Subject: Air-operated diaphragm valve for 10 mm gas lines

We build gas cabinets for chip-making tools. We need a two-port diaphragm shut-off valve that opens when a remote solenoid sends it air and shuts by itself when the air is lost. We would take 5,000 a year.

It handles pure nitrogen, argon and hydrogen, from vacuum to 1.0 MPa, with a proof test at 1.5 MPa. The cabinets see -40 to 80 °C. No rubber, grease, spring or screw thread may touch the gas, and leakage to the outside must stay below 1e-9 mbar·l/s of helium. Shut, the valve must hold 1.0 MPa from either side. Open, it should pass at least 250 standard litres of nitrogen a minute from 2 bar gauge into open air. Our air supply varies from 0.4 to 0.6 MPa.

The ends are in line and take 10 mm tube in the twin-ferrule joint that our fitters know: 5/8-20 UN thread, 19 mm nut, tube 17.2 mm in. The air fitting is G1/8, enters from the top and seals on a flat around its thread. Two M5 screws hold the valve from below, diagonally on a 25.4 mm circle, with 6 mm of thread. With its nuts on, it must fit 90 mm along the line, 65 mm across and 95 mm high, and weigh no more than 0.8 kg.

A valve makes about 50 strokes a day, and we want five years, say 100,000 strokes, between overhauls. The parts that wear in shutting off the gas should be renewable with the tubes left connected. The inlet must stay recognisable for life.

This is a mid-priced product: tightness comes first, but it has to sell against others. It will be made by a precision turning and milling shop that can't surface-harden stainless steel and has no supply of cobalt alloys.

# The design

## Keeping two circuits apart

The valve has a clean side and a greased side. Gas may meet only metal and a hard plastic seat. Air, spring, O-rings and the actuator's threads belong above a metal diaphragm. A rubber diaphragm is ruled out, and one welded in couldn't be renewed, so the metal one is clamped at its rim.

The cases that set the sizes are shutting with no air against 1.0 MPa from either side, opening on 0.4 MPa, and passing 250 l/min.

## Foils that flex 0.8 mm

For a given movement, bending stress grows with thickness. Three foils of 0.1 mm therefore see about a third of the bending stress of one 0.3 mm disc. Each is Ø28 with a dome over Ø26.4, formed 1.05 mm high and 1.0 mm after springback. Shut, the lowest foil's centre stays 0.06 mm above its rim, though the button's crown dishes it slightly inside the seat.

Cobalt spring strip isn't available, so I take nickel alloy C-22, cold-rolled to a yield of 1,000 MPa or more. I estimate a stress swing of 600 MPa a stroke, still to be tested.

The lift settles the flow. At 0.8 mm the domed foil stands about 0.44 mm over the seat's Ø9.8 edge, a gap of π × 9.8 × 0.44 ≈ 14 mm². Choked nitrogen at 3 bar absolute carries 0.7 g/s per mm². With a discharge factor of 0.7 that makes about 6.6 g/s, or 320 l/min. A lift of 0.6 mm would give about 195 l/min and miss the target. The Ø7 orifice and the outlet slot are both wider than this gap.

## A seat that can't come loose

The seat is PCTFE, with a crown from Ø8.4 to Ø9.8 dished to match the button that presses the foils. It is pressed 0.08 mm tight into the body, and a 0.5 mm lip is staked over its cone. A screwed retainer would make it renewable, but would put a thread in the gas. As drawn, a damaged seat costs a body. Before release, the staked lip must give way to a perforated metal carrier, clamped with the foils' rim under the bonnet, so that the seat lifts out from above; this adds a second rim joint to seal against helium, and lift and flow must be worked out again. The model still has the staked lip, not the carrier.

The inlet rises through the seat, where its pressure has the least area to lift.

## Lift set beside the seat

If the piston's stem pressed the foils directly, the lift would depend on the lengths of base, cap and piston. Instead a separate 17-4PH button slides in the bonnet, and its flange stops there after 0.8 mm. The piston travels on to 1.2 mm. Only the seat pocket, seat, button head and bonnet recess then count: four sizes held to 0.02 mm, so ±0.08 mm.

Downwards the seat is the stop. The piston keeps 0.56 mm over the cylinder floor, so a worn seat still gets the spring's load.

## Squeezing a metal rim evenly

A bolted flange squeezes the rim unevenly unless it is tightened in steps. I use a union instead: the base screws onto the body's M34 x 1 neck and presses the bonnet down. At 40 N·m, taking 0.12 as the torque factor, the force is 40 / (0.12 × 0.034) ≈ 10 kN. On the bonnet's land, Ø26.4 to Ø27.8, that is about 170 MPa. The neck's thinnest ring, 210 mm², carries 48 MPa. The base clears the neck's top by 2.2 mm, so the force goes into the rim.

The bonnet must not turn on the foils. Its top gets anti-seize, while its land stays dry and lies at a larger mean radius, so the base slips first.

## Enough spring, and enough air to beat it

The spring has 4 mm wire, a 24 mm mean diameter and 3.5 active coils: 81,500 × 4⁴ / (8 × 24³ × 3.5) ≈ 54 N/mm. Compressed 10.16 mm it gives 548 N. Allowing 40 N each for the domes and O-ring friction, 468 N reaches the seat's 20 mm², or 23 MPa. With 1.0 MPa on both sides, gas acting out to the mean Ø18.1 lifts with about 257 N, which still leaves over 10 MPa.

To open, the spring's 591 N at full lift and 40 N of friction must be overcome. A Ø48 cylinder less two Ø8 stems has 1,709 mm², so 0.4 MPa gives 684 N. A Ø45 cylinder would give 596 N and fail. Two smaller pistons in tandem would add a partition and more seals.

Air enters at the top as asked, runs down a Ø2.5 hole in the upper stem and leaves below the piston. Three low-temperature nitrile rings seal rim and stems.

The piston and cap are 6061-T6. A steel cap would add about 170 g and break the mass limit. The base is 304, because its union thread is undone at each overhaul.

## Making the pieces

- **Body:** 316L, milled from drawn square bar. Ends, neck, ledge and seat pocket are turned, and straight drills and cutters reach the passages. An engraved arrow shows the flow.
- **Turned pieces:** seat, button, bonnet, base, piston and cap come from bar. Faces that must run true share one chucking, such as the base's cylinder, stem guide and register. Their large threads end in reliefs.
- **Foils:** a dome this shallow springs back almost flat if it is only bent. The blank is gripped at its edge, stretched over the die, then trimmed.
- **Spring:** coiled from spring steel, with ground ends.
- **Nuts:** 316 hexagon bar, silvered inside against galling.
- **Bought:** O-rings and both ferrules. The back ferrule needs the hard skin that this shop can't give.

## Order of assembly

Press in and stake the seat, then lay in the foils, dome up. Lower the bonnet and button together. Separately, build piston, rings, spring and cap into the base, with threadlocker on the cap so that undoing the air fitting can't release the spring. Apply air to draw the stem back, screw this unit onto the neck and tighten it to 40 N·m. Leak test, then fit ferrules and nuts finger tight.

## Check against the brief

- **Room:** met, 78.3 x 55 x 84.2 mm with nuts, of 90 x 65 x 95 mm.
- **Mass:** met by calculation, about 0.7 kg of 0.8 kg.
- **Gas pressure:** to be tested. The tube ends' waist, 1.78 mm thick, sees only about 4 MPa at proof, but the foils must bear it too.
- **Vacuum:** not shown. The atmosphere presses the foils down with about 26 N, and the domes alone raise the button, so their force over the whole lift must be worked out and tested.
- **Holding 1.0 MPa from either side:** to be tested; by calculation the seat keeps over 10 MPa.
- **Opening at 0.4 MPa:** to be tested at -40 °C. By calculation only 8% is to spare at full lift, and the spring's tolerance and cold O-ring friction could use that up. The cylinder must then grow, within the 65 mm and 0.8 kg allowed.
- **Temperature:** to be tested. The rings are rated -50 to 100 °C. At -40 °C the seat shrinks about 0.04 mm more than its pocket, half its grip, but its creep at 80 °C, in the fit and under the crown's 23 MPa, is still to be worked out.
- **Flow:** to be tested; about 320 l/min calculated.
- **Helium leakage:** to be tested.
- **100,000 strokes:** to be tested. The foils' life is the least certain point.
- **Clean gas path:** met. Only body, seat, lowest foil and front ferrules meet gas.
- **Interfaces:** met for tube (5/8-20 UN, 19 mm nut, 17.2 mm in), air fitting (G1/8 in a Ø21 flat) and M5 screws (25.4 mm circle, 6 mm of full thread).
- **Renewal in the line:** met for the foils, which come out once the actuator is unscrewed. Missed for the seat.
- **Inlet recognisable:** met by the arrow.
- **Shop limits:** met for hardening and cobalt; the hardened back ferrules are bought, and the foils are a nickel alloy. Springs and foils need a coiler and a press shop, still to be found.
- **5,000 a year:** not shown; machining times are needed.
- **Cost:** not costed; to be done before release and set against rival valves.

design.py (build123d, millimetres) builds the pieces and their assembly, and ends with product, the parts list, where each made piece names the folder of its shop programs. Its other words: bodies: what moves as one, the first standing still; joins: how the copies of a body hold; joints: a tree, each at 0 in the pose drawn; flexible: thin and springy; stops: copies that meet at the end of a range; followers: pushed along until they touch; springs: their two ends; order: each copy with the way it comes from, and how far; show: about six seconds of the product at work; set: formed after fitting; comes_out: pulls right out; bends: pressed aside as the other moves; yearly: how many are made in a year; spec: the ratings, loads, sizes and flows of such a product.

FILE: design.py
"""Air-operated, normally closed metal diaphragm valve with twin-ferrule ends for 10 mm tube."""
from math import radians, sqrt, tan

from build123d import *


EDGE, SMALL_EDGE = 0.3, 0.2  # edge breaks
PLAY, STEM_PLAY = 0.1, 0.15  # on the diameter of a sliding fit; the stems need room for their coat
LIFT, STROKE = 0.8, 1.2  # of the button, and of the piston, which goes on past it
FINE_PITCH, THREAD_LEAD = 1, 0.7  # neck and cap threads
RELIEF_W, RELIEF_OVER = 2, 0.3  # behind the threads
SEAL_LEAD = 20  # degrees, where an O-ring enters a bore
VENT_D = 1.5

# Body, z from its bottom
BLOCK_W, BLOCK_H, PORT_Z = 36, 29, 16.2
NECK_RELIEF_D = 32.6
NECK_D, NECK_TOP = 34, 37  # M34 x 1
WELL_D, LEDGE_Z = 28.2, 29  # takes diaphragms and bonnet
CHAMBER_D, CHAMBER_Z, ORIFICE_D, LEDGE_R = 25, 26, 7, 0.5
LIP_W, LIP_Z = 0.5, 28.8  # staked over the seat
OUTLET_W, OUTLET_ARC = 5.6, 24  # kidney slot
DRILL_POINT = 140
MOUNT_D, MOUNT_DEPTH, MOUNT_PCD, MOUNT_ANGLE = 5, 8.5, 25.4, 45  # two M5, with 6 of full thread
MOUNT_PITCH, MOUNT_DRILL, MOUNT_DRILL_DEPTH = 0.8, 4.2, 11
ARROW_Z, ARROW_L, ARROW_W, BARB_L, BARB_W = 15, 14, 1, 4.5, 2.4  # the flow arrow tells inlet from outlet
ARROW_DEPTH = 0.15

# Tube ends, the twin-ferrule fitting for 10 mm tube, along the port from the valve's middle
BOSS_D, BOSS_X, FLARE_D, FLARE_X, WAIST_D, WAIST_X = 23.5, 19.6, 15, 21.2, 13.7, 22.8
END_D, END_PITCH, END_X, END_LEAD = 15.875, 1.27, 31.5, 0.9  # 5/8-20 UN
SOCKET_D, SOCKET_DEPTH, BORE_D, MOUTH_D, MOUTH_ANGLE = 10.15, 9.6, 7.9, 12.4, 20  # takes tube to 10.13
NUT_AF, NUT_L, NUT_ROUND_D, NUT_COLLAR, NUT_TAIL, NUT_BEVEL, NUT_EDGE = 19, 15.1, 18, 1, 3.2, 25, 0.5
NUT_THREAD_L, NUT_CORE_D, NUT_NEST_D, NUT_WALL, NUT_BORE = 7.9, 14.6, 13.7, 2.4, 10.25
FERRULE_D, NOSE_D, FRONT_L, FRONT_ANGLE, CAM_D = 13.2, 10.6, 5.7, 15, 12
BACK_D, BACK_L, BACK_FLANGE, BACK_NECK_D, TUBE_LEAD = 13.5, 2.7, 1.2, 11.6, 0.4

# Seat, diaphragms, bonnet and button, each from its underside. Pocket, seat, head and recess set the lift, and are held to 0.02
SEAT_D, SEAT_H, SEAT_Z, SEAT_FOOT, SEAT_GRIP = 12, 2.2, 27.1, 0.8, 0.08  # pressed in, tight at -40 C too
SHOULDER_D, SHOULDER_H, CROWN_ID, CROWN_D = 11.2, 1.8, 8.4, 9.8
DISC_D, DISC_T, DISCS = 28, 0.1, 3
DOME_D, DOME_H, DOME_BLEND = 26.4, 1.05, 4  # as in its die; it springs back by 0.05
LAND_D, CONE_D, CONE_R, BONNET_CONE, BONNET_BAND, BONNET_WAIST_D = 27.8, 25.9, 2, 15, 1.6, 26.6
RECESS_D, BONNET_VENT_Z = 15, 2.6
GUIDE_D, HEAD_D, HEAD_H, HEAD_R, BUTTON_R, BUTTON_L = 10, 14, 3, 0.6, 50, 8.3

# Base, z from its collar
BASE_Z, COLLAR_D, COLLAR_H = 31.2, 39.5, 2
GRIP_D, GRIP_Z, GRIP_AF, FLAT_TOP = 51, 3, 41, 8
FLANGE_Z, FLANGE_R, SEAM_Z = 8.5, 1.2, 10
SPIGOT_D, BASE_H = 52, 25  # M52 x 1
REGISTER_D, REGISTER_H, REGISTER_PLAY = 52.5, 2, 0.06  # centres the cap
CEILING_Z, FLOOR_Z, CYLINDER_D, CYLINDER_LEAD, STEM_D, STEM_LEAD = 8, 12.5, 48, 1.8, 8, 1.2
BASE_TURN, NUT_TURNS = -13, (-10, -19)  # degrees at which the threads come tight

# Cap, z from its rim
CAP_D, CAP_H, CAP_R, PAD_D, PAD_TOP = 55, 42.5, 5, 21, 43
CAP_THREAD_L, CAP_BORE_D, STOP_Z, POCKET_D, ROOF_Z, CAP_VENT_Z = 16, 46, 25, 42, 39.5, 21
REGISTER_DEPTH, SPRING_LEAD = 2.5, 1
AIR_D, AIR_PITCH, AIR_DEPTH, AIR_DRILL, AIR_DRILL_DEPTH = 9.728, 0.907, 10, 8.8, 12  # G1/8

# Piston, z from the tip of its lower stem; O-rings as bore and cord
PISTON_L, FOOT_D, FOOT_Z, DECK_Z, DECK_TOP, HUB_D = 33.5, 14, 6.6, 9.8, 15.4, 19
FEED_D, CROSS_D, CROSS_Z = 2.5, 2, 8.5  # air way
RIM_RING, RIM_ROOT_D, RIM_GROOVE_W = (43, 2.5), 43.7, 3.2  # squeezed 14%
STEM_RING, STEM_ROOT_D, STEM_GROOVE_W, STEM_RING_Z = (5.5, 1.5), 5.5, 2, (2.8, 31)  # squeezed 17%
SPRING_OD, SPRING_WIRE, SPRING_COILS, SPRING_FREE = 28, 4, 3.5, 37.8  # 550 N shut, 590 N at full lift


def slope(degrees):
    return tan(radians(degrees))


def sag(d):
    """How far the button's crown has risen at this diameter."""
    return BUTTON_R - sqrt(BUTTON_R**2 - d**2 / 4)


# Where the pieces sit, and the sizes that follow from it
BONNET_Z = LEDGE_Z + DISCS * DISC_T
BUTTON_Z = SEAT_Z + SEAT_H + DISCS * DISC_T - sag(CROWN_D)
PISTON_Z = BUTTON_Z + BUTTON_L
SPRING_Z = PISTON_Z + DECK_TOP
CAP_Z = BASE_Z + SEAM_Z
FRONT_X = END_X - (MOUTH_D - NOSE_D) / 2 / slope(MOUTH_ANGLE)
BACK_X = FRONT_X + FRONT_L - (CAM_D - NOSE_D) / 2
NUT_X = BACK_X + BACK_L + NUT_WALL - NUT_L
RECESS_H = BUTTON_Z + HEAD_H + LIFT - BONNET_Z
BONNET_H = BASE_Z + CEILING_Z - BONNET_Z
HUB_TOP = CAP_Z + STOP_Z - STROKE - PISTON_Z
SPRING_L = CAP_Z + ROOF_Z - SPRING_Z
LIP_D, LEDGE_D = SEAT_D + 2 * LIP_W, CHAMBER_D + 2 * (LEDGE_Z - LIP_Z)
CROWN_LOW = SEAT_H - sag(CROWN_D) + sag(CROWN_ID)
OUTLET_R = (LIP_D + CHAMBER_D) / 4
MOUTH_X = END_X - (MOUTH_D - SOCKET_D) / 2 / slope(MOUTH_ANGLE)
THREAD_X, NECK_THREAD_Z = WAIST_X + (END_D - WAIST_D) / 2, BLOCK_H + RELIEF_W
SPIGOT_RELIEF_D, SPIGOT_RELIEF_Z = SPIGOT_D - 2 * THREAD_LEAD, SEAM_Z + REGISTER_H
SPIGOT_Z, PILOT_D = SPIGOT_RELIEF_Z + RELIEF_W, REGISTER_D - REGISTER_PLAY
STEM_MOUTH_D = STEM_D + 2 * STEM_LEAD * slope(SEAL_LEAD)
RIM_D, RIM_RING_Z = CYLINDER_D - 2 * PLAY, (DECK_Z + DECK_TOP) / 2
GROOVES = [(RIM_D, RIM_ROOT_D, RIM_RING_Z, RIM_GROOVE_W),
           *[(STEM_D - STEM_PLAY, STEM_ROOT_D, z, STEM_GROOVE_W) for z in STEM_RING_Z]]
RECESS_Z = (CONE_D - RECESS_D) / 2 * slope(BONNET_CONE)
FRONT_CONE = (FERRULE_D - NOSE_D) / 2 / slope(FRONT_ANGLE)
HEX_END, NUT_CLEAR_D = NUT_L - NUT_TAIL, 1.2 * NUT_AF
NUT_BEVEL_H = (NUT_CLEAR_D - NUT_AF) / 2 * slope(NUT_BEVEL)
NEST_Z = NUT_THREAD_L + RELIEF_W
BARB_X = ARROW_L / 2 - BARB_L
BARB = [(-ARROW_L / 2, ARROW_W / 2), (BARB_X, ARROW_W / 2), (BARB_X, BARB_W / 2)]
ARROW = [*BARB, (ARROW_L / 2, 0), *[(x, -y) for x, y in BARB[::-1]]]
PORTS = [Location((0, 0, PORT_Z), (0, side * 90, 0)) for side in (-1, 1)]  # inlet, outlet
CUT = Mode.SUBTRACT


def disc(d, z0, z1, mode=Mode.ADD):
    """A round boss or bore on the z axis."""
    with Locations((0, 0, (z0 + z1) / 2)):
        Cylinder(d / 2, abs(z1 - z0), mode=mode)


def turned(*corners, mode=Mode.ADD):
    """A section of (diameter, z) corners, revolved about the z axis."""
    with BuildSketch() as section:
        Polygon([(d / 2, z) for d, z in corners], align=None)
    add(Solid.revolve(section.face().moved(Location(Plane.XZ)), 360, Axis.Z), mode=mode)


def drilled(d, mouth, bottom):
    """A hole on the z axis that ends in the drill's point."""
    point = d / 2 / slope(DRILL_POINT / 2)
    turned((0, mouth), (d, mouth), (d, bottom), (0, bottom + (point if bottom > mouth else -point)), mode=CUT)


def lead_in(d, mouth, bottom):
    """The cone that eases an O-ring into a bore."""
    turned((0, mouth), (d + 2 * abs(mouth - bottom) * slope(SEAL_LEAD), mouth), (d, bottom), (0, bottom), mode=CUT)


def vent(z, d=VENT_D):
    """A hole from the axis out through the back."""
    with Locations((0, 0, z)):
        Cylinder(d / 2, CAP_D, rotation=(-90, 0, 0), align=(Align.CENTER, Align.CENTER, Align.MIN), mode=CUT)


def dome(z):
    """Half of the diaphragm's face, from its crown through the blend to the flat rim at z."""
    blend = 2 * DOME_H * DOME_BLEND / ((DOME_D / 2) ** 2 + DOME_H**2)  # the share of the dome that the blend takes
    crown = TangentArc((0, z + DOME_H), (DOME_D / 2 * (1 - blend), z + DOME_H * blend), tangent=(1, 0))
    TangentArc(crown @ 1, (DOME_D / 2, z), tangent=crown % 1)


def rims(builder, *places):
    """The round edges at these (diameter, z)."""
    return [edge for edge in builder.edges().filter_by(GeomType.CIRCLE) for d, z in places
            if abs(2 * edge.radius - d) + abs(edge.arc_center.Z - z) < 1e-3]


def make_body(staked=True):
    with BuildPart() as end:
        turned((0, BLOCK_W / 2), (BOSS_D, BLOCK_W / 2), (BOSS_D, BOSS_X), (FLARE_D, BOSS_X), (WAIST_D, FLARE_X),
               (WAIST_D, WAIST_X), (END_D, THREAD_X), (END_D, END_X), (0, END_X))
        chamfer(rims(end, (END_D, END_X)), END_LEAD)
        chamfer(rims(end, (BOSS_D, BOSS_X)), SMALL_EDGE)
        turned((0, END_X), (MOUTH_D, END_X), (SOCKET_D, MOUTH_X), (SOCKET_D, END_X - SOCKET_DEPTH), (0, END_X - SOCKET_DEPTH), mode=CUT)
    with BuildPart() as body:
        Box(BLOCK_W, BLOCK_W, BLOCK_H, align=(Align.CENTER, Align.CENTER, Align.MIN))
        chamfer(body.edges().filter_by(lambda edge: edge.center().Z < BLOCK_H - EDGE), EDGE)
        with Locations(*PORTS):
            add(end.part)
        turned((0, BLOCK_H), (NECK_RELIEF_D, BLOCK_H), (NECK_RELIEF_D, NECK_THREAD_Z - THREAD_LEAD), (NECK_D, NECK_THREAD_Z),
               (NECK_D, NECK_TOP), (0, NECK_TOP))
        chamfer(rims(body, (NECK_D, NECK_TOP)), THREAD_LEAD)
        # Well, rounded ledge, chamber, and the seat's pocket, whose lip leans on the seat's cone once it is staked
        root = SEAT_Z + SEAT_FOOT
        lean = (SEAT_D - SHOULDER_D) * (LIP_Z - root) / (SHOULDER_H - SEAT_FOOT) if staked else 0
        turned((0, NECK_TOP), (WELL_D, NECK_TOP), (WELL_D, LEDGE_Z), (LEDGE_D, LEDGE_Z), (CHAMBER_D, LIP_Z), (CHAMBER_D, CHAMBER_Z),
               (LIP_D, CHAMBER_Z), (LIP_D, root), (LIP_D - lean, LIP_Z), (SEAT_D - lean, LIP_Z), (SEAT_D, root), (SEAT_D, SEAT_Z),
               (0, SEAT_Z), mode=CUT)
        fillet(rims(body, (LEDGE_D, LEDGE_Z)), LEDGE_R)
        chamfer(rims(body, (WELL_D, NECK_TOP)), EDGE)
        # The inlet rises through the seat; the outlet falls from the chamber's floor
        drilled(ORIFICE_D, SEAT_Z, PORT_Z)
        with BuildSketch(Plane.XY.offset(CHAMBER_Z)):
            SlotArc(Edge.make_circle(OUTLET_R, start_angle=-OUTLET_ARC / 2, end_angle=OUTLET_ARC / 2), OUTLET_W)
        extrude(amount=CHAMBER_Z - PORT_Z, dir=(0, 0, -1), mode=CUT)
        for port, bottom in zip(PORTS, (0, OUTLET_R)):
            with Locations(port):
                drilled(BORE_D, END_X, bottom)
        with PolarLocations(MOUNT_PCD / 2, 2, MOUNT_ANGLE):
            disc(MOUNT_D, 0, MOUNT_DEPTH, CUT)
            drilled(MOUNT_DRILL, 0, MOUNT_DRILL_DEPTH)
        # The arrow's outline, a vee line on the front
        for a, b in zip(ARROW, ARROW[1:] + ARROW[:1]):
            with BuildSketch(Plane.XZ.offset(BLOCK_W / 2).shift_origin((0, -BLOCK_W / 2, ARROW_Z))):
                SlotArc(Edge.make_line(a, b), 2 * ARROW_DEPTH)
            extrude(amount=-0.9 * ARROW_DEPTH, taper=45, mode=CUT)
    return body.part


def make_seat():
    with BuildPart() as seat:
        # The crown is dished to the button, so that all its width bears
        turned((ORIFICE_D, 0), (SEAT_D + SEAT_GRIP, 0), (SEAT_D + SEAT_GRIP, SEAT_FOOT), (SHOULDER_D, SHOULDER_H), (CROWN_D, SEAT_H),
               (CROWN_ID, CROWN_LOW), (ORIFICE_D, SHOULDER_H))
        chamfer(rims(seat, (SEAT_D + SEAT_GRIP, 0)), SMALL_EDGE)
    return seat.part


def make_diaphragm():
    with BuildPart() as diaphragm:
        with BuildSketch(Plane.XZ):
            with BuildLine():
                for z in (0, DISC_T):
                    dome(z)
                    Line((DOME_D / 2, z), (DISC_D / 2, z))
                Line((0, DOME_H), (0, DOME_H + DISC_T))
                Line((DISC_D / 2, 0), (DISC_D / 2, DISC_T))
            make_face()
        revolve(axis=Axis.Z)
    return diaphragm.part


def make_bonnet():
    with BuildPart() as bonnet:
        disc(WELL_D - PLAY, 0, BONNET_BAND)
        chamfer(rims(bonnet, (WELL_D - PLAY, 0)), (WELL_D - PLAY - LAND_D) / 2)  # leaves the land that seals the rim
        disc(BONNET_WAIST_D, BONNET_BAND, BONNET_H)
        # The recess's ceiling stops the button, and so sets the lift
        turned((0, 0), (CONE_D, 0), (RECESS_D, RECESS_Z), (RECESS_D, RECESS_H), (0, RECESS_H), mode=CUT)
        fillet(rims(bonnet, (CONE_D, 0)), CONE_R)
        disc(GUIDE_D, RECESS_H, BONNET_H, CUT)
        chamfer(rims(bonnet, (BONNET_WAIST_D, BONNET_H), (GUIDE_D, RECESS_H)), EDGE)
        vent(BONNET_VENT_Z)
    return bonnet.part


def make_button():
    with BuildPart() as button:
        with BuildSketch(Plane.XZ):
            Rectangle(HEAD_D / 2, HEAD_H, align=Align.MIN)
            with Locations((0, BUTTON_R)):
                Circle(BUTTON_R, mode=Mode.INTERSECT)
        revolve(axis=Axis.Z)
        fillet(button.edges().filter_by(GeomType.CIRCLE).filter_by(lambda e: e.is_closed).sort_by(Axis.Z)[0], HEAD_R)
        disc(GUIDE_D - PLAY, HEAD_H, BUTTON_L)
        chamfer(rims(button, (GUIDE_D - PLAY, BUTTON_L)), EDGE)
    return button.part


def make_base():
    with BuildPart() as base:
        turned((0, 0), (COLLAR_D, 0), (COLLAR_D, COLLAR_H), (GRIP_D, GRIP_Z), (GRIP_D, FLANGE_Z), (CAP_D, FLANGE_Z), (CAP_D, SEAM_Z),
               (PILOT_D, SEAM_Z), (PILOT_D, SPIGOT_RELIEF_Z), (SPIGOT_RELIEF_D, SPIGOT_RELIEF_Z), (SPIGOT_RELIEF_D, SPIGOT_Z),
               (SPIGOT_D, SPIGOT_Z), (SPIGOT_D, BASE_H), (0, BASE_H))
        fillet(rims(base, (CAP_D, FLANGE_Z)), FLANGE_R)
        chamfer(rims(base, (COLLAR_D, 0), (GRIP_D, GRIP_Z)), EDGE)
        chamfer(rims(base, (PILOT_D, SPIGOT_RELIEF_Z)), SMALL_EDGE)
        chamfer(rims(base, (SPIGOT_D, BASE_H)), THREAD_LEAD)
        # Union thread for the neck; its ceiling presses the bonnet down
        disc(NECK_D, 0, CEILING_Z, CUT)
        disc(NECK_D + RELIEF_OVER, CEILING_Z - RELIEF_W, CEILING_Z, CUT)
        # Cylinder and stem guide
        disc(CYLINDER_D, FLOOR_Z, BASE_H, CUT)
        lead_in(CYLINDER_D, BASE_H, BASE_H - CYLINDER_LEAD)
        disc(STEM_D, CEILING_Z, FLOOR_Z, CUT)
        lead_in(STEM_D, FLOOR_Z, FLOOR_Z - STEM_LEAD)
        # Wrench flats, and the leak-test port
        with BuildSketch():
            Rectangle(CAP_D, CAP_D)
            Rectangle(CAP_D, GRIP_AF, mode=CUT)
        extrude(amount=FLAT_TOP, mode=CUT)
        vent(CEILING_Z - RELIEF_W / 2)
    return base.part


def make_cap():
    with BuildPart() as cap:
        disc(CAP_D, 0, CAP_H)
        fillet(rims(cap, (CAP_D, CAP_H)), CAP_R)
        disc(PAD_D, CAP_H, PAD_TOP)
        chamfer(rims(cap, (CAP_D, 0), (PAD_D, PAD_TOP)), SMALL_EDGE)
        disc(REGISTER_D, 0, REGISTER_DEPTH, CUT)
        chamfer(rims(cap, (REGISTER_D, 0)), EDGE)
        disc(SPIGOT_D, 0, CAP_THREAD_L, CUT)
        chamfer(rims(cap, (SPIGOT_D, REGISTER_DEPTH)), SMALL_EDGE)
        disc(SPIGOT_D + RELIEF_OVER, CAP_THREAD_L, CAP_THREAD_L + RELIEF_W, CUT)
        disc(CAP_BORE_D, 0, STOP_Z, CUT)
        # Spring pocket round the boss that stops the piston and takes its upper stem
        turned((HUB_D, STOP_Z), (POCKET_D, STOP_Z), (POCKET_D, ROOF_Z), (HUB_D, ROOF_Z), mode=CUT)
        chamfer(rims(cap, (HUB_D, STOP_Z)), SPRING_LEAD)
        disc(STEM_D, STOP_Z, PAD_TOP, CUT)
        lead_in(STEM_D, STOP_Z, STOP_Z + STEM_LEAD)
        drilled(AIR_DRILL, PAD_TOP, PAD_TOP - AIR_DRILL_DEPTH)
        disc(AIR_D, PAD_TOP - AIR_DEPTH, PAD_TOP, CUT)
        vent(CAP_VENT_Z)
    return cap.part


def make_piston():
    with BuildPart() as piston:
        disc(STEM_D - STEM_PLAY, 0, PISTON_L)
        disc(FOOT_D, FOOT_Z, DECK_Z)
        disc(RIM_D, DECK_Z, DECK_TOP)
        disc(HUB_D, DECK_TOP, HUB_TOP)
        chamfer(rims(piston, (STEM_D - STEM_PLAY, 0), (STEM_D - STEM_PLAY, PISTON_L), (RIM_D, DECK_Z), (RIM_D, DECK_TOP), (HUB_D, HUB_TOP)), EDGE)
        for d, root, z, w in GROOVES:
            turned((root, z - w / 2), (d, z - w / 2), (d, z + w / 2), (root, z + w / 2), mode=CUT)
            chamfer(rims(piston, (d, z - w / 2), (d, z + w / 2)), SMALL_EDGE)
        # Air goes down the stem and out under the deck
        drilled(FEED_D, PISTON_L, CROSS_Z - CROSS_D / 2 - EDGE)
        vent(CROSS_Z, CROSS_D)
    return piston.part


def make_spring():
    with BuildPart() as spring:
        disc(SPRING_OD, 0, SPRING_L)
        disc(SPRING_OD - 2 * SPRING_WIRE, 0, SPRING_L, CUT)
    return spring.part


def make_o_ring(bore, cord):
    with BuildPart() as ring:
        Torus((bore + cord) / 2, cord / 2)
    return ring.part


def make_nut():
    with BuildPart() as nut:
        with BuildSketch():
            RegularPolygon(NUT_AF / 2, 6, major_radius=False)
        extrude(amount=NUT_L)
        turned((0, 0), (NUT_ROUND_D, 0), (NUT_ROUND_D, NUT_COLLAR), (NUT_AF, NUT_COLLAR), (NUT_CLEAR_D, NUT_COLLAR + NUT_BEVEL_H),
               (NUT_CLEAR_D, HEX_END - NUT_BEVEL_H), (NUT_AF, HEX_END), (NUT_ROUND_D, HEX_END), (NUT_ROUND_D, NUT_L), (0, NUT_L), mode=Mode.INTERSECT)
        chamfer(rims(nut, (NUT_ROUND_D, NUT_L)), NUT_EDGE)
        chamfer(rims(nut, (NUT_ROUND_D, 0)), SMALL_EDGE)
        disc(END_D, 0, NUT_THREAD_L, CUT)
        disc(END_D + RELIEF_OVER, NUT_THREAD_L, NEST_Z, CUT)
        # The nest keeps the back ferrule in line with the tube
        disc(NUT_NEST_D, 0, NUT_L - NUT_WALL, CUT)
        disc(NUT_BORE, 0, NUT_L, CUT)
        chamfer(rims(nut, (NUT_NEST_D, NEST_Z)), (NUT_CORE_D - NUT_NEST_D) / 2)
        chamfer(rims(nut, (NUT_BORE, NUT_L)), TUBE_LEAD)
    return nut.part


def make_front_ferrule():
    with BuildPart() as ferrule:
        turned((SOCKET_D, 0), (NOSE_D, 0), (FERRULE_D, FRONT_CONE), (FERRULE_D, FRONT_L), (CAM_D, FRONT_L),
               (SOCKET_D, FRONT_L - (CAM_D - SOCKET_D) / 2))
    return ferrule.part


def make_back_ferrule():
    with BuildPart() as ferrule:
        disc(BACK_NECK_D, 0, BACK_L)
        chamfer(rims(ferrule, (BACK_NECK_D, 0)), (BACK_NECK_D - NOSE_D) / 2)
        disc(BACK_D, BACK_L - BACK_FLANGE, BACK_L)
        disc(SOCKET_D, 0, BACK_L, CUT)
        chamfer(rims(ferrule, (SOCKET_D, BACK_L)), TUBE_LEAD)
    return ferrule.part


if __name__ == "__main__":
    diaphragm, stem_ring, nut = make_diaphragm(), make_o_ring(*STEM_RING), make_nut()
    front, back = make_front_ferrule(), make_back_ferrule()
    assembly = Compound(children=[
        Location() * make_body(),  # Body-1
        Pos(0, 0, SEAT_Z) * make_seat(),  # Seat-1
        *[Pos(0, 0, LEDGE_Z + k * DISC_T) * diaphragm for k in range(DISCS)],  # Diaphragm
        Pos(0, 0, BUTTON_Z) * make_button(),  # Button-1
        Pos(0, 0, BONNET_Z) * make_bonnet(),  # Bonnet-1
        Pos(0, 0, BASE_Z) * Rot(0, 0, BASE_TURN) * make_base(),  # Base-1
        Pos(0, 0, PISTON_Z) * make_piston(),  # Piston-1
        Pos(0, 0, PISTON_Z + RIM_RING_Z) * make_o_ring(*RIM_RING),  # Piston O-ring-1
        *[Pos(0, 0, PISTON_Z + z) * stem_ring for z in STEM_RING_Z],  # Stem O-ring
        Pos(0, 0, SPRING_Z) * make_spring(),  # Spring-1
        Pos(0, 0, CAP_Z) * make_cap(),  # Cap-1
        *[port * Pos(0, 0, FRONT_X) * front for port in PORTS],  # Front ferrule
        *[port * Pos(0, 0, BACK_X) * back for port in PORTS],  # Back ferrule
        *[port * Pos(0, 0, NUT_X) * Rot(0, 0, side * turn) * nut for port, side, turn in zip(PORTS, (-1, 1), NUT_TURNS)],  # Tube nut
    ])


def thread(male, d, pitch, z0, z1):
    return {"male": male, "d": d, "pitch": pitch, "from": [0, 0, z0], "to": [0, 0, z1]}


UP, DOWN = [0, 0, 1], [0, 0, -1]
ENDS = [("inlet nut", 1, -1), ("outlet nut", 2, 1)]
STACK = [f"Diaphragm-{k + 1}" for k in range(DISCS)]
NUT_OFF = 360 * (END_X - NUT_X) / END_PITCH
STAINLESS, ANODISED = "stainless steel", "aluminium"
TEMPER = "cold-rolled spring temper, 370 to 430 HV, yield 1000 MPa or more"
O_RING = "ORING {}x{} low-temperature NBR 70, -50 to 100 C"
product = {
    "name": "Air-operated diaphragm valve with 10 mm tube fittings",
    "yearly": 5000,
    "pieces": {
        "Body": {"folder": "body", "material": "stainless steel 316L", "finish": STAINLESS, "set": True, "threads": [
            thread(True, NECK_D, FINE_PITCH, NECK_THREAD_Z, NECK_TOP),
            *[{"male": True, "d": END_D, "pitch": END_PITCH, "from": [side * THREAD_X, 0, PORT_Z], "to": [side * END_X, 0, PORT_Z]} for side in (-1, 1)]]},
        "Seat": {"folder": "seat", "material": "PCTFE", "finish": "white plastic"},
        "Diaphragm": {"folder": "diaphragm", "material": "nickel alloy C-22", "temper": TEMPER, "finish": STAINLESS, "flexible": True},
        "Button": {"folder": "button", "material": "stainless steel 17-4PH", "finish": STAINLESS},
        "Bonnet": {"folder": "bonnet", "material": "stainless steel 304", "finish": STAINLESS},
        "Base": {"folder": "base", "material": "stainless steel 304", "finish": STAINLESS, "threads": [
            thread(False, NECK_D, FINE_PITCH, 0, CEILING_Z - RELIEF_W), thread(True, SPIGOT_D, FINE_PITCH, SPIGOT_Z, BASE_H)]},
        "Piston": {"folder": "piston", "material": "aluminium 6061-T6", "finish": ANODISED},
        "Spring": {"folder": "spring", "material": "spring steel", "finish": "zinc steel"},
        "Cap": {"folder": "cap", "material": "aluminium 6061-T6", "finish": ANODISED, "threads": [
            thread(False, SPIGOT_D, FINE_PITCH, REGISTER_DEPTH, CAP_THREAD_L), thread(False, AIR_D, AIR_PITCH, PAD_TOP, PAD_TOP - AIR_DEPTH)]},
        # The ferrules are a fitting maker's matched set
        "Front ferrule": {"bought": "front ferrule for 10 mm tube, twin-ferrule fitting", "material": "stainless steel 316", "finish": STAINLESS},
        "Back ferrule": {"bought": "surface-hardened back ferrule for 10 mm tube", "material": "stainless steel 316", "finish": STAINLESS},
        "Tube nut": {"folder": "nut", "material": "stainless steel 316", "finish": STAINLESS, "threads": [thread(False, END_D, END_PITCH, 0, NUT_THREAD_L)]},
        "Piston O-ring": {"bought": O_RING.format(*RIM_RING), "material": "rubber NBR"},
        "Stem O-ring": {"bought": O_RING.format(*STEM_RING), "material": "rubber NBR"},
    },
    # The ferrules lie loose under their nuts
    "bodies": {"valve": ["Body-1"], "piston": ["Piston-1", "Piston O-ring-1", "Stem O-ring-1", "Stem O-ring-2"], "button": ["Button-1"],
               **{name: [f"Tube nut-{k}"] for name, k, _ in ENDS}},
    # The cap is screwed on; its glue is threadlocker, so that undoing the air fitting can't free the spring
    "joins": [["Body-1", "Seat-1", "stake"], ["Cap-1", "Base-1", "glue"]],
    "joints": [
        {"name": "stroke", "type": "slide", "on": "valve", "moves": "piston", "at": [0, 0, PISTON_Z], "axis": UP, "range": [0, STROKE]},
        {"name": "lift", "type": "slide", "on": "valve", "moves": "button", "at": [0, 0, PISTON_Z], "axis": UP, "range": [0, LIFT]},
        # 0 is finger tight; with a tube in it a nut goes 450 degrees further and swages the ferrules
        *[{"name": name, "type": "screw", "on": "valve", "moves": name, "at": [side * END_X, 0, PORT_Z], "axis": [side, 0, 0],
           "pitch": END_PITCH, "range": [0, NUT_OFF], "comes_out": True} for name, _, side in ENDS]],
    "stops": [{"joint": "lift", "at": 0, "between": ["Button-1", "Seat-1"]},  # they meet through the diaphragms
              {"joint": "lift", "at": LIFT, "between": ["Button-1", "Bonnet-1"]},
              {"joint": "stroke", "at": 0, "between": ["Piston-1", "Button-1"]},
              {"joint": "stroke", "at": STROKE, "between": ["Piston-1", "Cap-1"]}],
    "followers": [{"joint": "lift", "between": ["Button-1", "Piston-1"], "toward": 1}],  # the domes push the button up
    "bends": [[name, "Button-1"] for name in STACK],  # it touches the top one, which bends the others
    "springs": [{"copy": "Spring-1", "from": ["piston", [0, 0, SPRING_Z]], "to": ["valve", [0, 0, SPRING_Z + SPRING_L]]},
                {"copy": STACK[-1], "from": ["valve", [DOME_D / 2, 0, BONNET_Z]], "to": ["button", [0, 0, BUTTON_Z]]}],
    "order": [
        {"put": ["Body-1"]},
        *[{"put": [name], "from": UP, "travel": 20 + 10 * k} for k, name in enumerate(("Seat-1", *STACK))],
        {"group": "bonnet", "steps": [  # a film of PFPE grease keeps the button in its guide
            {"put": ["Bonnet-1"]},
            {"put": ["Button-1"], "from": DOWN, "travel": 15}]},
        {"put": ["@bonnet"], "from": UP, "travel": 60},
        {"group": "piston", "steps": [  # rings, stems and the spring's ends take low-temperature PFPE grease
            {"put": ["Piston-1"]},
            {"put": ["Piston O-ring-1", "Stem O-ring-2"], "from": UP, "travel": 25},
            {"put": ["Stem O-ring-1"], "from": DOWN, "travel": 10}]},
        {"group": "actuator", "steps": [
            {"put": ["Base-1"]},
            {"put": ["@piston"], "from": UP, "travel": 25},
            {"put": ["Spring-1"], "from": UP, "travel": 50},
            {"put": ["Cap-1"], "from": UP, "travel": 90}]},
        {"put": ["@actuator"], "from": UP, "travel": 80},  # 40 N m, anti-seize on thread and ceiling, while air draws the stem back
        *[{"put": [f"{name}-{k}"], "from": [side, 0, 0], "travel": travel}
          for _, k, side in ENDS for name, travel in (("Front ferrule", 10), ("Back ferrule", 16), ("Tube nut", 36))]],
    "show": [
        {"move": {"inlet nut": 450, "outlet nut": 450}, "seconds": 1},
        {"move": {"inlet nut": 0, "outlet nut": 0}, "seconds": 1},
        *[{"move": {"stroke": stroke}, "seconds": 1} for stroke in (STROKE, 0, STROKE, 0)]],
    "spec": {
        "size": [79, 55, 85], "grams": 700,
        "bar": 10, "range_c": [-40, 80], "bake_c": 80, "vacuum": ["Body-1"], "meets": ["N2", "Ar", "H2"],
        "wetted": ["Body-1", "Seat-1", "Diaphragm-1", "Front ferrule-1", "Front ferrule-2"],
        "mates": [*[["Body-1", "twin-ferrule fitting 10", [side * END_X, 0, PORT_Z], [side, 0, 0]] for _, _, side in ENDS],
                  ["Cap-1", "G1/8", [0, 0, CAP_Z + PAD_TOP], UP], ["Body-1", "M5"], ["Body-1", f"PCD {MOUNT_PCD}"]],
        "flows": [
            {"of": "nitrogen", "bar": 10, "in": [-MOUTH_X, 0, PORT_Z], "out": [MOUTH_X, 0, PORT_Z], "open": {"stroke": STROKE, "lift": LIFT}, "shut": {"stroke": 0, "lift": 0}},
            {"of": "air", "bar": 6, "in": [0, 0, CAP_Z + PAD_TOP - 2], "out": [0, HUB_D, PISTON_Z + CROSS_Z]}],
        "work": [{"drive": "stroke", "by": "fluid", "out": "lift", "travel": LIFT, "rated": 680}],  # 4 bar of air on the piston
        "loads": [{"in": "Body-1", "bar": 15}, {"in": "Base-1", "bar": 6}]},
}
